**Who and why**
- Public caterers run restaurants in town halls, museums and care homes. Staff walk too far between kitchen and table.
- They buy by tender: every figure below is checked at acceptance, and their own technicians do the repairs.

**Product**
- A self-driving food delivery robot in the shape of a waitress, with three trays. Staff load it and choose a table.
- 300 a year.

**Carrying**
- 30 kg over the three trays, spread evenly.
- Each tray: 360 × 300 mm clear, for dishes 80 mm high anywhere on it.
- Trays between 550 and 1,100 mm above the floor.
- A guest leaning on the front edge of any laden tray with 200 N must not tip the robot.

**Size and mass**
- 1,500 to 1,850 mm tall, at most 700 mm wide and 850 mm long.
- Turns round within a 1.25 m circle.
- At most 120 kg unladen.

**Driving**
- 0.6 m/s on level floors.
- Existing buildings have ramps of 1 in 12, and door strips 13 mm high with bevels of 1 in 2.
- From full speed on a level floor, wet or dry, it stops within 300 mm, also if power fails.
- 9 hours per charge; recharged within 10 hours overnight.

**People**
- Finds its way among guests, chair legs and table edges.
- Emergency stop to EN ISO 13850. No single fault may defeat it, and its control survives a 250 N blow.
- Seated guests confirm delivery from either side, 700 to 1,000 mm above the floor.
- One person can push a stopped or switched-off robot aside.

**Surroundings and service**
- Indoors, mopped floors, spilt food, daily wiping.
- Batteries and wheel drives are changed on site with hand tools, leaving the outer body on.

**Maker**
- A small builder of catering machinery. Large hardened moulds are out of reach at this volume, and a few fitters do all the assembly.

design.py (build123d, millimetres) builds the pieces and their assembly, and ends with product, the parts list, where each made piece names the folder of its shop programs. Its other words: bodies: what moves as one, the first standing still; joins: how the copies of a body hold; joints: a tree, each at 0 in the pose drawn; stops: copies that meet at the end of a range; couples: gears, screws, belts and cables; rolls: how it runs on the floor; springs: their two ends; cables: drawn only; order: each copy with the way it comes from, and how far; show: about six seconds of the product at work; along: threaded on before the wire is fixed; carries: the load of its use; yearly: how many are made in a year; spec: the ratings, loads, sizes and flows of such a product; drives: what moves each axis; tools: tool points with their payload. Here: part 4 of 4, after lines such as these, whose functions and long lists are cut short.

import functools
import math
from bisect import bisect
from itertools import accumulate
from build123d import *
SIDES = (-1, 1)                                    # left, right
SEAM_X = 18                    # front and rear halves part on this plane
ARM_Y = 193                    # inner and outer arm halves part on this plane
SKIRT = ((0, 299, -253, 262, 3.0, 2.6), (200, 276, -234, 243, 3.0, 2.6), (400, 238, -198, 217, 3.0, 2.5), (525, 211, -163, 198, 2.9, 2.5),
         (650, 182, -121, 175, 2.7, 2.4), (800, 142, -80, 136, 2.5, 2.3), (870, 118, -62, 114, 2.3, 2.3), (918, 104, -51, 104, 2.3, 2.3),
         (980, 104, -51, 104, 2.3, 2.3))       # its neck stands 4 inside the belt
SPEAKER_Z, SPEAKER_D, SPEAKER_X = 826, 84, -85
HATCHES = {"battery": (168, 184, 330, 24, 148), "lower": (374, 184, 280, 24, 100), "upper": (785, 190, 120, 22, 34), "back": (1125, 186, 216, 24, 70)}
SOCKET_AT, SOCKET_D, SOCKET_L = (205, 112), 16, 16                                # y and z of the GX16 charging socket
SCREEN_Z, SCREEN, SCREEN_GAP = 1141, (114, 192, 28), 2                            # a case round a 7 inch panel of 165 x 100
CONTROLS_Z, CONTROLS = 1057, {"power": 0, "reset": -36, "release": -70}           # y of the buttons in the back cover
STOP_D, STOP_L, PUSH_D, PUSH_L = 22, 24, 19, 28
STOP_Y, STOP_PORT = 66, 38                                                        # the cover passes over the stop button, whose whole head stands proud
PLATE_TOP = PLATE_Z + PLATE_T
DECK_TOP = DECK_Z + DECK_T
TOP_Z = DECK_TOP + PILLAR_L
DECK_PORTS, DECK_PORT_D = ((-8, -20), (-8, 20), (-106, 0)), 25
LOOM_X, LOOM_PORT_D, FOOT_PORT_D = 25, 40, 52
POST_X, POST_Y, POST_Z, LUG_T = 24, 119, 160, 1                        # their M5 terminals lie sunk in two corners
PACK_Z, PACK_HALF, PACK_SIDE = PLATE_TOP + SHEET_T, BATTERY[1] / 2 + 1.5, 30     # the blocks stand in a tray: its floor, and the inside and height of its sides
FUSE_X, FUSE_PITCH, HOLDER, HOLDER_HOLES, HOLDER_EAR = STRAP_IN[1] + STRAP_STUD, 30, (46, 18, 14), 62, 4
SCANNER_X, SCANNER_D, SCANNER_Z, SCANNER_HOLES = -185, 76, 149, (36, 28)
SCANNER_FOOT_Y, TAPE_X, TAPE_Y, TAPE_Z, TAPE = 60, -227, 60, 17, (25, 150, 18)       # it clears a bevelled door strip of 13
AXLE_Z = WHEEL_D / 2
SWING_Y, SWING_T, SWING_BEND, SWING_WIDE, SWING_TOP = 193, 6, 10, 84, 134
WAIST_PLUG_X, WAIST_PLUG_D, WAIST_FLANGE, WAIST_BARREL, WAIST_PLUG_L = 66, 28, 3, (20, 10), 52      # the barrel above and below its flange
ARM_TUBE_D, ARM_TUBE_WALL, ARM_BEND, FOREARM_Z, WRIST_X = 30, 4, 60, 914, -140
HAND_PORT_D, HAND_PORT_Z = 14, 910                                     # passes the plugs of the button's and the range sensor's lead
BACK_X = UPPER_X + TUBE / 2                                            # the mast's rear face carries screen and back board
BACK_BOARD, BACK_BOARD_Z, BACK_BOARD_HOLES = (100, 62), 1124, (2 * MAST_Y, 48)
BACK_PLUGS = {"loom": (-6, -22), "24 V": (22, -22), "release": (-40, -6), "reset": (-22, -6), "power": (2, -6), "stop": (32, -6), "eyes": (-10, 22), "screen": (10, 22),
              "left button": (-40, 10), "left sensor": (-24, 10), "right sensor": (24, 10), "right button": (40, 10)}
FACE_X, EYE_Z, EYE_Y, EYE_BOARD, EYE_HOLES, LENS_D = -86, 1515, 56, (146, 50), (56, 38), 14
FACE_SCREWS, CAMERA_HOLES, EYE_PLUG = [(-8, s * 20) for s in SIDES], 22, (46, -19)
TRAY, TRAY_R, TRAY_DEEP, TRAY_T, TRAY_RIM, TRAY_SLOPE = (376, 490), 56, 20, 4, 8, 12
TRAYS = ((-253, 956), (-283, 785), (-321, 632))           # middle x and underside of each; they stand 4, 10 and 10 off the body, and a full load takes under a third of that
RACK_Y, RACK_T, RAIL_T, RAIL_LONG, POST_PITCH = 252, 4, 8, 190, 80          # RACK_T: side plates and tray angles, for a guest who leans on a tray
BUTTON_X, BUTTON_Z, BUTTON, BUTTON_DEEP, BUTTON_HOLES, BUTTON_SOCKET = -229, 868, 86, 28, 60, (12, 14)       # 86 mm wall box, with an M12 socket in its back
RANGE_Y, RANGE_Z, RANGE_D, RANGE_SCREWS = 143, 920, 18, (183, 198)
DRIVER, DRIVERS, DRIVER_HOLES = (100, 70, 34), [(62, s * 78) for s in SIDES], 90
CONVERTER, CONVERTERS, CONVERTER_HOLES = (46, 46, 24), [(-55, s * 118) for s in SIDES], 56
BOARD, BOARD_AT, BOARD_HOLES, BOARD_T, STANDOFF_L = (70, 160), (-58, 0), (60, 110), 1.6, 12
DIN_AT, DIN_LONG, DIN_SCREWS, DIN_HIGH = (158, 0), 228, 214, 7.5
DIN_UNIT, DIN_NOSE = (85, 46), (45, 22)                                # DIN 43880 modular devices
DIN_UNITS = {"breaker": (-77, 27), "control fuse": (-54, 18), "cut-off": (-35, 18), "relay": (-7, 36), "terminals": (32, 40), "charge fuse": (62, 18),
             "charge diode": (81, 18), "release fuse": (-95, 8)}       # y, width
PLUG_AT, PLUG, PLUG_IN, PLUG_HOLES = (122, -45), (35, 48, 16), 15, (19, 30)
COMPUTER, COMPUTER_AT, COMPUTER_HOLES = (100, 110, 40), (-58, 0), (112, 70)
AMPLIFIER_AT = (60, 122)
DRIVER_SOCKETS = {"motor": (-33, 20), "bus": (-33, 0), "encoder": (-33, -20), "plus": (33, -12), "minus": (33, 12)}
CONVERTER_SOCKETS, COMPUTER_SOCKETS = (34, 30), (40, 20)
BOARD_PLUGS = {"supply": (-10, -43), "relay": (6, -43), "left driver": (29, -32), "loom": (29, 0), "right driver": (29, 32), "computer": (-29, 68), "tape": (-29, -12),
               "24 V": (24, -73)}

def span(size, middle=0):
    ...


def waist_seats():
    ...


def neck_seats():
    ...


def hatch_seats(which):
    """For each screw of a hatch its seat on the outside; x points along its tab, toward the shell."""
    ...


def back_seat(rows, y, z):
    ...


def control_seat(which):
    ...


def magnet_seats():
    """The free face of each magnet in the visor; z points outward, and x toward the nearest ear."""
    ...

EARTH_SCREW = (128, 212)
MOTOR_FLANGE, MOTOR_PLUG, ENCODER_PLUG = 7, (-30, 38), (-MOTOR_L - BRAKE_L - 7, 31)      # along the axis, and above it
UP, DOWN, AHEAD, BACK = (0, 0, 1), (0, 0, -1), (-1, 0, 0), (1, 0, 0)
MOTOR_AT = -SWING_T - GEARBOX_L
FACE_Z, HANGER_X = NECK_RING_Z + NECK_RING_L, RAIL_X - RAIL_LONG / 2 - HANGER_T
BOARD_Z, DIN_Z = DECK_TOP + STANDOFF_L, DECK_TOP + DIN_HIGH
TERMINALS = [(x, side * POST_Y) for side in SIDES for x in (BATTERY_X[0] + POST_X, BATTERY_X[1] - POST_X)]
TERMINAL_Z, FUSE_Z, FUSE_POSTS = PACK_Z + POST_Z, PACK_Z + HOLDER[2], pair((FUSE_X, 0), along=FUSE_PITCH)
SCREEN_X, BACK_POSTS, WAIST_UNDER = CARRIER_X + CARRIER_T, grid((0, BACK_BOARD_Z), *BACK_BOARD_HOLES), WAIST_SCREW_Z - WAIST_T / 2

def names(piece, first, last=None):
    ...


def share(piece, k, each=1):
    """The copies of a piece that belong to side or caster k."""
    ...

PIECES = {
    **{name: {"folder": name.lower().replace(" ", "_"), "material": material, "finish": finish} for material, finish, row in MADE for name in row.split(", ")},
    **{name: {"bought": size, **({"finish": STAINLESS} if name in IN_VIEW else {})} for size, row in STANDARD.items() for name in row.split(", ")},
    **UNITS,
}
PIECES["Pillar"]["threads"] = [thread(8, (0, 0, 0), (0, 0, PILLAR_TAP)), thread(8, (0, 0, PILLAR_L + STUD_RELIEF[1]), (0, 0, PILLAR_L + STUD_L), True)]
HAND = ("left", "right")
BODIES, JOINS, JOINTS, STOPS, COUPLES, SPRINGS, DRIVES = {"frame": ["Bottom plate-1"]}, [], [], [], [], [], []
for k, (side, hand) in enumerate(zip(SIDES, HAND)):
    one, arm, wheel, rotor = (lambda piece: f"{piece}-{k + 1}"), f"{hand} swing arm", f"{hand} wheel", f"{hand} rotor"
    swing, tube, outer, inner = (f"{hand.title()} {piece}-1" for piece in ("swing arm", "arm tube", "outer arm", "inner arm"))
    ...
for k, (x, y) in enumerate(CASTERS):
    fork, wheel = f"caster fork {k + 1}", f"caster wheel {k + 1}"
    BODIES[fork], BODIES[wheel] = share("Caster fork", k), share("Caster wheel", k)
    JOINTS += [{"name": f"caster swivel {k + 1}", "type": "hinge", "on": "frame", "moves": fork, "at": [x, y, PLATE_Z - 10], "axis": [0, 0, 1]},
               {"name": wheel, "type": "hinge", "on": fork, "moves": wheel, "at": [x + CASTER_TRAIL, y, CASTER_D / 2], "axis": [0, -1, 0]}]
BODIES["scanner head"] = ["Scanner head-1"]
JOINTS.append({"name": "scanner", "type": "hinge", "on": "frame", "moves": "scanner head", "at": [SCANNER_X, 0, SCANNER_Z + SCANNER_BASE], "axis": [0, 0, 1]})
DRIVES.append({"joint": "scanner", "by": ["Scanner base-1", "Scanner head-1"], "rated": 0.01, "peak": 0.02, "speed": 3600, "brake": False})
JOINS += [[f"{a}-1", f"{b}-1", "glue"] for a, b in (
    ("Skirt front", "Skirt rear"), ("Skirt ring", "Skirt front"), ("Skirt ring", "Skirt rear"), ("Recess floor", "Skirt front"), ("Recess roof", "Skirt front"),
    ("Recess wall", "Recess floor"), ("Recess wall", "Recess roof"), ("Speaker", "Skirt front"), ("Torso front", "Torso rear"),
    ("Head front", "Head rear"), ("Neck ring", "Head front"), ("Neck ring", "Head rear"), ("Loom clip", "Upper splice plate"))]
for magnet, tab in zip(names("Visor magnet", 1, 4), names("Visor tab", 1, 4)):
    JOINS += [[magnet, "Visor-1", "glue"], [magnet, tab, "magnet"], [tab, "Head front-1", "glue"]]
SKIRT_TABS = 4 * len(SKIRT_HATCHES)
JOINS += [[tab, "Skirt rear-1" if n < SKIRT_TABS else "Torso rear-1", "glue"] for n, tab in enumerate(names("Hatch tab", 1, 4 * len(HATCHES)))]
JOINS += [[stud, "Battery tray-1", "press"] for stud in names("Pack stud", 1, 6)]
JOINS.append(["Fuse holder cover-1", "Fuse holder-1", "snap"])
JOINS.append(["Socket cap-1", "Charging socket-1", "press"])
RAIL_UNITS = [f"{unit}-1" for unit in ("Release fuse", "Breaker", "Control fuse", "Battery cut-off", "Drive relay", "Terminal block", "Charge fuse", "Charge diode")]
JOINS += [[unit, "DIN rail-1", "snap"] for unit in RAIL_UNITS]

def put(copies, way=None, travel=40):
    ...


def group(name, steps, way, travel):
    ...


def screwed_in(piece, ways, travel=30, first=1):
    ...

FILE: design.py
def drive_steps(k):
    side, hand, one = SIDES[k], HAND[k], lambda piece: f"{piece}-{k + 1}"
    out, inward, keyway = (0, side, 0), (0, -side, 0), (-side, 0, 0)
    bearing = lambda n: [f"Bearing outer ring-{2 * k + n}", f"Bearing inner ring-{2 * k + n}"]
    housing = [put(one("Bearing housing")), put(bearing(2), inward), put(one("Outer spacer"), inward), put(f"Inner spacer-{2 * k + 1}", inward),
               put(bearing(1), inward), put(one("Wheel shaft"), inward, 70), put(f"Key-{2 * k + 1}", keyway, 50)]
    steps = [put(f"{hand.title()} swing arm-1"), put(one("Pivot boss"), inward, 60), put(f"Pivot bush-{2 * k + 1}", inward), put(f"Pivot bush-{2 * k + 2}", out),
             *group(f"{hand} housing", housing, out, 60),
             put(map(one, ("Gearbox case", "Planet carrier", "Sun pinion")), inward, 70), put(share("Housing screw", k, 4), out, 70),
             put(map(one, ("Motor stator", "Motor rotor", "Brake coil", "Brake disc", "Encoder housing", "Encoder disc")), inward),
             put(share("Motor screw", k, 4), inward, 100), put(one("Clamp screw"), DOWN, 90), put(f"Inner spacer-{2 * k + 2}", out), put(f"Key-{2 * k + 2}", keyway, 50),
             *group(f"{hand} wheel", [put(one("Wheel hub")), put(one("Tyre"), out, 50)], out, 60), put(one("Wheel washer"), out), put(one("Wheel screw"), out),
             put(one("Pivot fork"), UP, 140), put(one("Pivot pin"), out, 160), put(one("Pin clip"), DOWN)]
    return [*group(f"{hand} drive", steps, DOWN, 200), put(share("Fork screw", k, 4), DOWN, 80)]


def arm_steps(k):
    """The outer shell goes on last, so a straight driver reaches the shoulder screws between the webs."""
    hand, out, inward = HAND[k].title(), (0, SIDES[k], 0), (0, -SIDES[k], 0)
    steps = [put(f"{hand} arm tube-1"), put(f"Arm flange-{k + 1}", inward), put(f"Rack bar-{k + 1}", AHEAD, 60), put(f"Wrist pin-{k + 1}", out),
             put([f"Front arm web-{k + 1}", f"Rear arm web-{k + 1}"], out), put(f"{hand} inner arm-1", inward, 140)]
    return [*group(f"{HAND[k]} arm", steps, out, 60), put(share("Shoulder screw", k, 4), out, 140), put(f"{hand} outer arm-1", out, 60)]


def side_plate_steps(k):
    out, inward = (0, SIDES[k], 0), (0, -SIDES[k], 0)
    return [put(f"{HAND[k].title()} side plate-1"), put([f"Touch button-{k + 1}", f"Touch button glass-{k + 1}"], out),
            put(share("Touch button screw", k, 2), inward, 90), put(f"Tray rail-{k + 1}", UP), put(share("Side plate screw", k, 2), DOWN, 30),
            put(f"Tray angle-{k + 1}", inward, 90), put(share("Angle screw", k, 2), out), put(share("Angle nut", k, 2), inward, 90)]


def sensor_steps(k):
    return group(f"{HAND[k]} range sensor", [put(f"Sensor hanger-{k + 1}"), put(f"Range sensor-{k + 1}", AHEAD), put(f"Range sensor nut-{k + 1}", BACK)], AHEAD, 120)


def skin_ways(seats):
    return [tuple(round(v, 4) for v in seat.z_dir) for seat in seats]


HATCH_WAYS = skin_ways(seat for which in HATCHES for seat in hatch_seats(which))
SOCKET_SEAT = back_seat(SKIRT, *SOCKET_AT)
SOCKET_WAY, *MAGNET_WAYS = skin_ways([SOCKET_SEAT, *magnet_seats()])
PUSH_WAYS = skin_ways(map(control_seat, CONTROLS))
reverse = lambda way: tuple(-v for v in way)
ORDER = [
    put("Bottom plate-1"), put("Tail weight-1", DOWN), put(names("Tail weight screw", 1, 2), UP),
    *[put([f"Caster {piece}-{n}" for piece in ("plate", "fork", "wheel")], DOWN, 80) for n in range(1, 5)], put(names("Caster nut", 1, 4), UP),
    *group("scanner", [put("Scanner bracket-1"), put(["Scanner base-1", "Scanner head-1"], UP), put(names("Scanner screw", 1, 4), DOWN, 100)], DOWN, 210),
    put(names("Scanner bracket screw", 1, 2), DOWN, 80),
    put(names("Tape sensor spacer", 1, 2), DOWN, 80), put("Tape sensor-1", DOWN), put(names("Tape sensor screw", 1, 2), DOWN, 80),
    put(names("Droop screw", 1, 2), DOWN, 80),
    put("Earth lug-1", UP, 60), put("Earth screw-1", UP, 60),
    *drive_steps(0), *drive_steps(1),
    put(names("Pack keeper", 1, 2), UP, 130),
    put(names("Pillar", 1, 4), UP, 200), put(names("Pillar screw", 1, 4), DOWN, 100),
    put(names("Spring seat", 1, 2), UP, 170), put(names("Spring", 1, 2), UP, 170),
    *group("middle deck", [
        put("Middle deck-1"), put(names("Deck grommet", 1, 3), UP), put(names("Spring guide", 1, 2), DOWN), put(names("Guide screw", 1, 2), UP), put(names("Buffer", 1, 2), DOWN),
        put([*names("Servo driver", 1, 2), "Converter 12 V-1", "Converter 5 V-1", "DIN rail-1"], UP), put(names("Deck screw", 1, 8), UP, 60),
        put(names("DIN rail screw", 1, 2), UP, 60), put(RAIL_UNITS, UP),
        put(names("Main board standoff", 1, 4), UP, 90), put("Main board-1", UP, 90), put(names("Main board screw", 1, 4), UP, 90)], UP, 150),
    put(names("Pillar", 5, 8), UP, 100),
    *group("top deck", [put("Top deck-1"), put("Mast grommet-1", UP), put(["Navigation computer-1", "Amplifier-1"], DOWN),
                        put(names("Computer screw", 1, 6), DOWN, 60), put(["Battery socket-1", "Battery plug-1"], DOWN),
                        put(names("Battery socket screw", 1, 2), DOWN, 60)], UP, 80),
    put(names("Pillar nut", 1, 4), UP),
    *group("lower mast", [put("Mast foot-1"), put(names("Lower upright", 1, 2), UP), put(names("Gusset", 1, 2), BACK, 130), put("Lower splice plate-1", BACK, 130)], UP, 40),
    put(names("Mast foot screw", 1, 4), UP, 400),
    *group("skirt", [
        put("Skirt front-1"), put("Recess floor-1", AHEAD, 200), put("Recess roof-1", AHEAD, 200), put("Recess wall-1", BACK, 180), put("Speaker-1", AHEAD, 220),
        put(names("Skirt strip", 1, 2), BACK), put("Skirt ring-1", DOWN, 80),
        *group("rear of the skirt", [put("Skirt rear-1"), *screwed_in("Hatch tab", map(reverse, HATCH_WAYS[:SKIRT_TABS]), 20), *screwed_in("Tab screw", HATCH_WAYS[:SKIRT_TABS]),
                                     put("Charging socket-1", SOCKET_WAY), put("Socket nut-1", reverse(SOCKET_WAY))], BACK, 260)], UP, 850),
    put(names("Ring screw", 1, 4), DOWN, 100),
    *group("batteries", [
        put("Battery tray-1"), put(names("Pack stud", 1, 6), DOWN), put([*names("Battery", 1, 2), "Fuse holder-1"], UP),
        *[step for k, hand in enumerate(HAND, 1) for step in group(f"{hand} strap", [put(f"Battery strap-{k}"), put(f"Strap pad-{k}", DOWN, 190)], UP, 190)],
        put(names("Pack nut", 1, 6), UP, 190), put("Main fuse-1", UP, 190), put(names("Battery lug", 1, 6), UP, 190), put(names("Terminal screw", 1, 6), UP, 190),
        put("Fuse holder cover-1", UP, 190)], BACK, 240),
    put(names("Pack screw", 1, 2), UP, 30),
    *group("upper body", [
        put("Upper splice plate-1"), put(names("Upper upright", 1, 2), BACK), put("Waist plate-1", UP, 280), put("Shoulder bar-1", UP),
        put("Shoulder flange-1", (0, -1, 0)), put("Shoulder flange-2", (0, 1, 0)),
        *[put(share("Shoulder dowel", k, 2), (0, side, 0)) for k, side in enumerate(SIDES)], *arm_steps(0), *arm_steps(1),
        put("Waist socket-1", DOWN, 240), put("Waist socket nut-1", UP, 300), put("Loom clip-1", BACK, 130),
        *group("chest", [put("Torso front-1"), put([*names("Side strip", 1, 2), *names("Shoulder strip", 1, 2)], BACK)], AHEAD, 360),
        *group("back", [put("Torso rear-1"), *screwed_in("Hatch tab", map(reverse, HATCH_WAYS[SKIRT_TABS:]), 20, SKIRT_TABS + 1),
                        *screwed_in("Tab screw", HATCH_WAYS[SKIRT_TABS:], first=SKIRT_TABS + 1)], BACK, 120)], UP, 250),
    put(names("Splice screw", 1, 4), BACK, 280), *screwed_in("Waist sleeve", skin_ways(waist_seats())), *screwed_in("Waist screw", skin_ways(waist_seats())),
    {"put": ["Waist plug-1"], "path": [[0, 0, -70], [220, 0, 0]]},
    put(names("Back board standoff", 1, 4), BACK, 100), put("Back board-1", BACK, 100), put(names("Back board screw", 1, 4), BACK, 100),
    put(names("Screen post", 1, 4), BACK, 100),
    *group("screen", [put("Screen carrier-1"), put(["Touch screen-1", "Stop button-1"], BACK), put([*names("Screen screw", 1, 4), "Stop button nut-1"], AHEAD)], BACK, 80),
    put(names("Carrier screw", 1, 4), BACK, 60),
    *group("back cover", [
        put("Back cover-1"), *[put(f"{job} button-1", way) for job, way in zip(("Power", "Reset", "Brake release"), PUSH_WAYS)],
        *screwed_in("Push button nut", map(reverse, PUSH_WAYS), 40)], BACK, 80),
    *group("head", [
        put("Neck ring-1"), put("Neck grommet-1", UP),
        *group("face", [put("Face bracket-1"), put("Camera-1", AHEAD), put(names("Camera screw", 1, 2), BACK), put(names("Eye board standoff", 1, 4), AHEAD),
                        put(names("Eye board nut", 1, 4), BACK), put("Eye board-1", AHEAD), put(names("Eye board screw", 1, 4), AHEAD)], UP, 40),
        put(names("Face bracket screw", 1, 2), UP, 200),
        *group("front of the head", [put("Head front-1"), *screwed_in("Visor tab", map(reverse, MAGNET_WAYS)), put(names("Head strip", 1, 2), BACK)], AHEAD, 150),
        put("Head rear-1", BACK, 80)], UP, 40),
    *screwed_in("Neck screw", skin_ways(neck_seats())),
    *group("visor", [put("Visor-1"), *screwed_in("Visor magnet", map(reverse, MAGNET_WAYS))], AHEAD, 110),
    *group("rack", [
        put("Tray-3"), *group("left side", side_plate_steps(0), (0, -1, 0), 90), *group("right side", side_plate_steps(1), (0, 1, 0), 90),
        put(names("Tray screw", 5, 8), UP), put(names("Tray nut", 5, 8), DOWN),
        put("Tray-2", AHEAD, 420), put(names("Tray screw", 1, 4), UP), put(names("Tray nut", 1, 4), DOWN)], AHEAD, 280),
    put(names("Rail screw", 1, 4), UP), *sensor_steps(0), *sensor_steps(1), put(names("Hanger screw", 1, 4), AHEAD),
    put("Tray-1", AHEAD, 440), put(names("Top tray screw", 1, 4), UP),
    put(["Battery hatch-1", "Lower hatch-1", "Upper hatch-1"], BACK, 160), *screwed_in("Hatch screw", HATCH_WAYS), put("Socket cap-1", SOCKET_WAY),
    {"put": ["Scarf-1"], "in_place": "tied"},
]


# ---- Cables
def cable(d, colour, *corners, start="frame"):
    """A cable along straight runs between the corners, which are rounded to over three diameters."""
    corners = [Vector(p) for p in corners]
    ways = [(b - a).normalized() for a, b in zip(corners, corners[1:])]
    marks = [(corners[0], ways[0])]
    for corner, a, b in zip(corners[1:], ways, ways[1:]):
        cut = 3.6 * d * math.tan(math.radians(a.get_angle(b)) / 2)
        marks += [(corner - a * cut, a), (corner + b * cut, b)]
    marks.append((corners[-1], ways[-1]))
    return {"d": d, "finish": f"{colour} rubber",
            "through": [[start if k < 2 else "frame", [round(v, 1) for v in p], [round(v, 3) for v in way]] for k, (p, way) in enumerate(marks)]}


def loop(d, colour, a, b, z):
    """From one upright socket to another, by way of the height z."""
    return cable(d, colour, a, (*a[:2], z), (*b[:2], z), b)


def din(kind, end, off=0):
    return DIN_AT[0] + 32 * end, DIN_UNITS[kind][0] + off, DIN_Z + DIN_UNIT[1]


def plug(kind):
    return BOARD_AT[0] + BOARD_PLUGS[kind][0], BOARD_AT[1] + BOARD_PLUGS[kind][1], BOARD_Z + BOARD_T


def on_driver(k, kind):
    x, y = DRIVER_SOCKETS[kind]
    return DRIVERS[k][0] + x, DRIVERS[k][1] + SIDES[k] * y, DECK_TOP + DRIVER[2]


def on_converter(k, end, side):
    return CONVERTERS[k][0] + end * CONVERTER_SOCKETS[0] / 2, CONVERTERS[k][1] + side * CONVERTER_SOCKETS[1] / 2, DECK_TOP + CONVERTER[2]


def under_computer(end, place):
    return COMPUTER_AT[0] + end * COMPUTER_SOCKETS[0], COMPUTER_AT[1] + place * COMPUTER_SOCKETS[1], TOP_Z - COMPUTER[2]


def under_amplifier(end, side):
    return AMPLIFIER_AT[0] + end * CONVERTER_SOCKETS[0] / 2, AMPLIFIER_AT[1] + side * CONVERTER_SOCKETS[1] / 2, TOP_Z - CONVERTER[2]


def behind(seat, depth):
    return tuple(seat.origin - seat.z_dir * depth)


def on_back_board(kind, out=0):
    return BACK_X + STANDOFF_L + BOARD_T + out, BACK_PLUGS[kind][0], BACK_BOARD_Z + BACK_PLUGS[kind][1]


def up_the_mast(x, y):
    """From the top deck's grommet through the loom clip into the waist plug."""
    return (LOOM_X + x, y, 810), (WAIST_PLUG_X + x, y, 850), (WAIST_PLUG_X + x, y, WAIST_UNDER - WAIST_PLUG_L)


def from_waist(x, y):
    return WAIST_PLUG_X + x, y, WAIST_UNDER + WAIST_BARREL[0]


(PLUS_X, _), (MINUS_X, _) = TERMINALS[:2]
LUG_Z, PLUG_Z, PLUG_LEADS = TERMINAL_Z + 3, TOP_Z - PLUG[2] / 2, span(16, PLUG_AT[1])
PLUG_END, SOCKET_END = PLUG_AT[0] - PLUG_IN + PLUG[1], PLUG_AT[0] - PLUG[1]
FRONT_X, TAPE_LEAD, ARM_LEAD = DECK_PORTS[2][0] - 5, (TAPE_X + 9, 0), (51, 1166)
LINK_Y, LINK_Z = PACK_HALF + 8, FUSE_Z + 5
# Supply rails
#   24 V, 32 Ah: two blocks, linked by two flexible leads and the main fuse of 30 A in its holder -> battery plug -> breaker 25 A (all 4 mm2).
#     Minus goes to the terminal block, and is bonded to the bottom plate.
#   Charging, 5 A: socket -> terminal block -> charge diode, which keeps the socket's pins dead -> charge fuse 6 A -> the breaker's battery side (1 mm2).
#   Brake release, 0.5 A: breaker -> release fuse 1 A -> release button -> a diode on the main board to each brake. While the button is held the robot rolls, also when
#     it is stopped, cut off, or off at its power button. With the breaker open, nothing up the mast is live.
#   24 V drive rail, 2 x 12 A at peak: breaker -> drive relay -> both servo drivers (2.5 mm2). The main board precharges it through 10 ohm before the relay closes.
#     Each driver feeds its motor and, by a diode on the main board, its brake (one cable), and reads its encoder (another).
#   24 V control rail, 2.2 A at most: breaker -> control fuse 4 A -> battery cut-off -> power button -> terminal block -> both converters (0.75 mm2). Off, it drops the drive relay too.
#   12 V, 5 A: converter -> main board, navigation computer, amplifier; by the loom and the back board to touch screen, eye board, touch buttons, range sensors and lamp.
#   5 V, 5 A: converter -> the navigation computer's USB rail, for the scanner. The camera hangs on the touch screen's USB.
# Stop circuit
#   The stop button's first contact feeds the drive relay's coil and a holding relay on the main board; its second, through that relay, both drivers' enable inputs.
#   Either cuts the drives, and the brakes close. The holding relay pulls in again only by the reset button. The controller reads each channel before and behind that relay,
#   and the drive rail. The second contact has a feed of its own, which the controller drops for 1 ms ten times a second: a short to 12 V or to the first channel shows
#   at once, and a welded contact at the next press, as one channel high and the other low. It then opens the drive relay and that feed, and refuses to start.
# Inputs and outputs
#   Main board: drive relay, precharge, battery voltage (it sends the robot to its charger at 23.5 V), the charger's third pole (which blocks travel),
#   touch buttons, range sensors (their window begins ahead of the trays), tape sensor, eye lamps, RS-485 to both drivers, RS-232 to the navigation computer.
#   Navigation computer: scanner, touch screen, amplifier and speaker. The camera looks over the top tray for table edges, which the scanner's plane passes under.
#   On both boards, sockets with unlike pins differ in series or pin count, so no lead fits where it would do harm.
CABLES = [
    *[cable(5, "red", (x, POST_Y + 5, LUG_Z), (x, LINK_Y, LUG_Z), (x, LINK_Y, z), (FUSE_X, LINK_Y, z), (FUSE_X, turn, z), (FUSE_X, side * 45, LINK_Z),
            (FUSE_X, side * (FUSE_PITCH / 2 + 4), LINK_Z)) for x, z, turn, side in ((PLUS_X, 120, 90, 1), (MINUS_X, 145, -45, -1))],
    *[cable(5, colour, (x, -POST_Y - 5, LUG_Z), (x, y, LUG_Z), (turn, y, LUG_Z), (turn - 2, y + 8, 330), (178, lead, 420), (178, lead, PLUG_Z), (PLUG_END, lead, PLUG_Z))
      for colour, x, y, turn, lead in zip(("red", "black"), (PLUS_X, MINUS_X), (-160, -147), (172, 188), PLUG_LEADS)],
    *[cable(5, colour, (SOCKET_END, y, PLUG_Z), (SOCKET_END - 22, y, PLUG_Z), (SOCKET_END - 22, y, z), (*end[:2], z), end)
      for y, colour, z, end in zip(PLUG_LEADS, ("red", "black"), (382, 420), (din("breaker", 1, -6), din("terminals", 1)))],
    cable(4, "orange", behind(SOCKET_SEAT, SOCKET_L), behind(SOCKET_SEAT, SOCKET_L + 20), (172, 168, 290), (176, 105, 378), (*din("terminals", 1, 14)[:2], 378),
          din("terminals", 1, 14)),
    loop(3, "orange", din("terminals", 1, -14), din("charge diode", 1), 352),
    loop(2.5, "orange", din("charge diode", -1), din("charge fuse", -1), 345),
    loop(3, "orange", din("charge fuse", 1), din("breaker", 1, 6), 366),
    cable(3, "green", (*EARTH_SCREW, PLATE_TOP + 6), (*EARTH_SCREW, 310), (168, 120, 372), (*din("terminals", 1, 7)[:2], 372), din("terminals", 1, 7)),
    loop(4, "red", din("breaker", -1, -7), din("relay", 1), 372),
    loop(3, "red", din("breaker", -1), din("control fuse", -1), 348),
    loop(2.5, "red", din("breaker", -1, 7), din("release fuse", 1), 360),
    loop(2.5, "red", din("control fuse", 1), din("cut-off", 1), 345),
    loop(2, "black", din("cut-off", 1, 5), din("terminals", 1, -18), 358),
    loop(3, "grey", plug("relay"), din("relay", -1), 390),
    loop(3, "white", din("terminals", -1), plug("24 V"), 384),
    loop(2, "red", din("relay", -1, -15), plug("24 V"), 356),
    loop(3, "red", on_converter(0, 1, 1), plug("supply"), 322),
    loop(3, "red", on_converter(0, -1, 1), under_computer(-1, -2), 360),
    loop(3, "red", on_converter(1, -1, -1), under_computer(-1, 2), 360),
    loop(3, "grey", plug("computer"), under_computer(1, -1), 380),
    loop(3, "grey", under_computer(1, 2), under_amplifier(-1, -1), 412),
    cable(3, "black", (SCANNER_X, 0, SCANNER_Z), (SCANNER_X, 0, 120), (FRONT_X, -4, 120), (FRONT_X, -4, 350), (*under_computer(-1, 0)[:2], 400), under_computer(-1, 0)),
    cable(3, "grey", (*TAPE_LEAD, TAPE_Z + TAPE[2]), (*TAPE_LEAD, 98), (FRONT_X, 4, 98), (FRONT_X, 4, 320), (*plug("tape")[:2], 320), plug("tape")),
    *[cable(2, colour, under_amplifier(1, side), (*under_amplifier(1, side)[:2], 425), (LOOM_X - 11, side * 3, 425), (LOOM_X - 11, side * 3, 620), (-45, side * 3, 660),
            (-45, side * 3, SPEAKER_Z - 26)) for side, colour in zip(SIDES, ("white", "black"))],
    # Up the mast to the waist plug: the loom, the network lead, the control rail to the power button and back, and the brake release's feed
    cable(7, "black", plug("loom"), (*plug("loom")[:2], 370), (LOOM_X, -4, 370), *up_the_mast(0, -4)),
    cable(4, "blue", under_computer(1, 1), (*under_computer(1, 1)[:2], 408), (LOOM_X, 2, 408), *up_the_mast(0, 2)),
    *[cable(2, "red", end, (*end[:2], z), (LOOM_X + x, y, z), *up_the_mast(x, y))
      for end, z, x, y in ((din("cut-off", -1), 412, 5, 2), (din("terminals", -1, -10), 402, -4, 4), (din("release fuse", -1), 396, 3, 6))],
    # From the waist socket to the back board and the screen, and from the back board to the controls
    cable(6, "black", from_waist(0, -4), (WAIST_PLUG_X, -4, 962), (78, -6, 985), on_back_board("loom", 24), on_back_board("loom")),
    cable(4, "red", from_waist(2, 5), (WAIST_PLUG_X + 2, 5, 965), (72, 22, 990), on_back_board("24 V", 18), on_back_board("24 V")),
    cable(4, "blue", from_waist(-6, 3), (WAIST_PLUG_X - 6, 3, 965), (68, 14, 995), (68, 14, SCREEN_Z - 14), (SCREEN_X, 14, SCREEN_Z - 14)),
    *[cable(2.5, colour, behind(control_seat(which), PUSH_L), behind(control_seat(which), PUSH_L + 8), on_back_board(which, 14), on_back_board(which))
      for which, colour in zip(CONTROLS, ("red", "blue", "white"))],
    cable(2.5, "yellow", (68, STOP_Y, CONTROLS_Z + STOP_D / 2), (68, STOP_Y, 1100), on_back_board("stop", 14), on_back_board("stop")),
    cable(3, "red", on_back_board("screen"), on_back_board("screen", 22), (76, 4, SCREEN_Z - 14), (SCREEN_X, 4, SCREEN_Z - 14)),
    # Through the neck: eye board and camera
    cable(3, "red", on_back_board("eyes"), on_back_board("eyes", 14), (62, -10, 1245), (SEAM_X, -4, 1290), (SEAM_X, -4, 1420), (-30, -EYE_PLUG[0], EYE_Z + EYE_PLUG[1]),
          (FACE_X - STANDOFF_L, -EYE_PLUG[0], EYE_Z + EYE_PLUG[1])),
    cable(3, "black", (SCREEN_X, 0, SCREEN_Z + 5), (70, 0, SCREEN_Z + 5), (58, 4, 1240), (SEAM_X, 4, 1280), (SEAM_X, 4, EYE_Z), (FACE_X, 0, EYE_Z)),
]
for k, (side, hand) in enumerate(zip(SIDES, HAND)):
    motor, encoder = (side * (SWING_Y + MOTOR_AT + along) for along, _ in (MOTOR_PLUG, ENCODER_PLUG))
    (deck_x, deck_y), (web_x, web_z), button = DECK_PORTS[k], ARM_LEAD, side * (RACK_Y - BUTTON_SOCKET[1] + 5)
    CABLES += [
        # Motor and encoder leads hang in a bow, for the suspension's travel.
        cable(6, "orange", (0, motor, AXLE_Z + MOTOR_PLUG[1]), (0, motor, 150), (-50, side * 50, 195), (deck_x, deck_y + side * 4, 245), (deck_x, deck_y + side * 4, 350),
              (*on_driver(k, "motor")[:2], 350), on_driver(k, "motor"), start=f"{hand} swing arm"),
        cable(4, "green", (0, encoder, AXLE_Z + ENCODER_PLUG[1]), (0, encoder, 145), (-45, side * 14, 195), (deck_x, deck_y - side * 4, 245),
              (deck_x, deck_y - side * 4, 335), (*on_driver(k, "encoder")[:2], 335), on_driver(k, "encoder"), start=f"{hand} swing arm"),
        loop(4, "red", din("relay", -1, side * 10), on_driver(k, "plus"), 362),
        loop(4, "black", din("terminals", -1, side * 5), on_driver(k, "minus"), 374),
        loop(3, "red", din("terminals", -1, side * 15), on_converter(k, 1, side), 395),
        loop(4, "grey", plug(f"{hand} driver"), on_driver(k, "bus"), 328),
        # Through the shoulder and down the arm, beside its tube; both are laid in before the arm is closed, and plug in at the rack
        cable(3, "grey", on_back_board(f"{hand} button"), on_back_board(f"{hand} button", 14), (68, side * 62, 1140), (web_x, side * 62, web_z), (web_x, side * (ARM_Y + 14), web_z),
              (50, side * (ARM_Y + 14), 985), (12, side * (ARM_Y + 20), FOREARM_Z), (-150, side * (ARM_Y + 20), FOREARM_Z), (BUTTON_X, side * (ARM_Y + 14), HAND_PORT_Z),
              (BUTTON_X, button, HAND_PORT_Z), (BUTTON_X, button, BUTTON_Z + BUTTON_SOCKET[0] / 2)),
        cable(3, "black", on_back_board(f"{hand} sensor"), on_back_board(f"{hand} sensor", 14), (66, side * 26, web_z), (47, side * 58, web_z), (47, side * (ARM_Y - 14), web_z),
              (48, side * (ARM_Y - 14), 985), (10, side * (ARM_Y - 20), FOREARM_Z), (-150, side * (ARM_Y - 20), FOREARM_Z), (BUTTON_X, side * (ARM_Y - 14), HAND_PORT_Z),
              (BUTTON_X, side * RANGE_Y, HAND_PORT_Z), (BUTTON_X - 32, side * RANGE_Y, RANGE_Z), (HANGER_X + 30, side * RANGE_Y, RANGE_Z)),
    ]

PAYLOAD_KG = 30
product = {
    "name": "Waitress-shaped food delivery robot",
    "yearly": 300,
    "pieces": PIECES, "bodies": BODIES, "joins": JOINS, "joints": JOINTS, "stops": STOPS, "couples": COUPLES, "springs": SPRINGS, "drives": DRIVES,
    "rolls": {"along": list(AHEAD), "wheels": [["left wheel", "Tyre-1"], ["right wheel", "Tyre-2"], *[[f"caster wheel {n}", f"Caster wheel-{n}"] for n in range(1, 5)]]},
    "tools": [{"on": f"Tray-{n}", "at": [x, 0, z + TRAY_T], "payload_kg": PAYLOAD_KG / 3} for n, (x, z) in enumerate(TRAYS, 1)],
    "carries": [{"on": names("Tray", 1, 3), "newtons": round(PAYLOAD_KG * 9.81)}],
    "cables": CABLES,
    "order": ORDER,
    "show": [
        {"light": True, "seconds": 0.5},
        {"move": {"roll": 900, "scanner": 1440}, "seconds": 2.5},
        {"move": {"scanner": 2160, **{f"caster swivel {n}": 180 for n in range(1, 5)}}, "seconds": 1},
        {"move": {"roll": 0, "scanner": 3600}, "seconds": 2.5},
    ],
    "spec": {"size": [None, None, 1670], "grams": 98000, "volts": 24, "watts": 80, "run_hours": 9,
             "loads": [{"on": "Stop button-1", "newtons": 250, "way": list(AHEAD)}]},
}
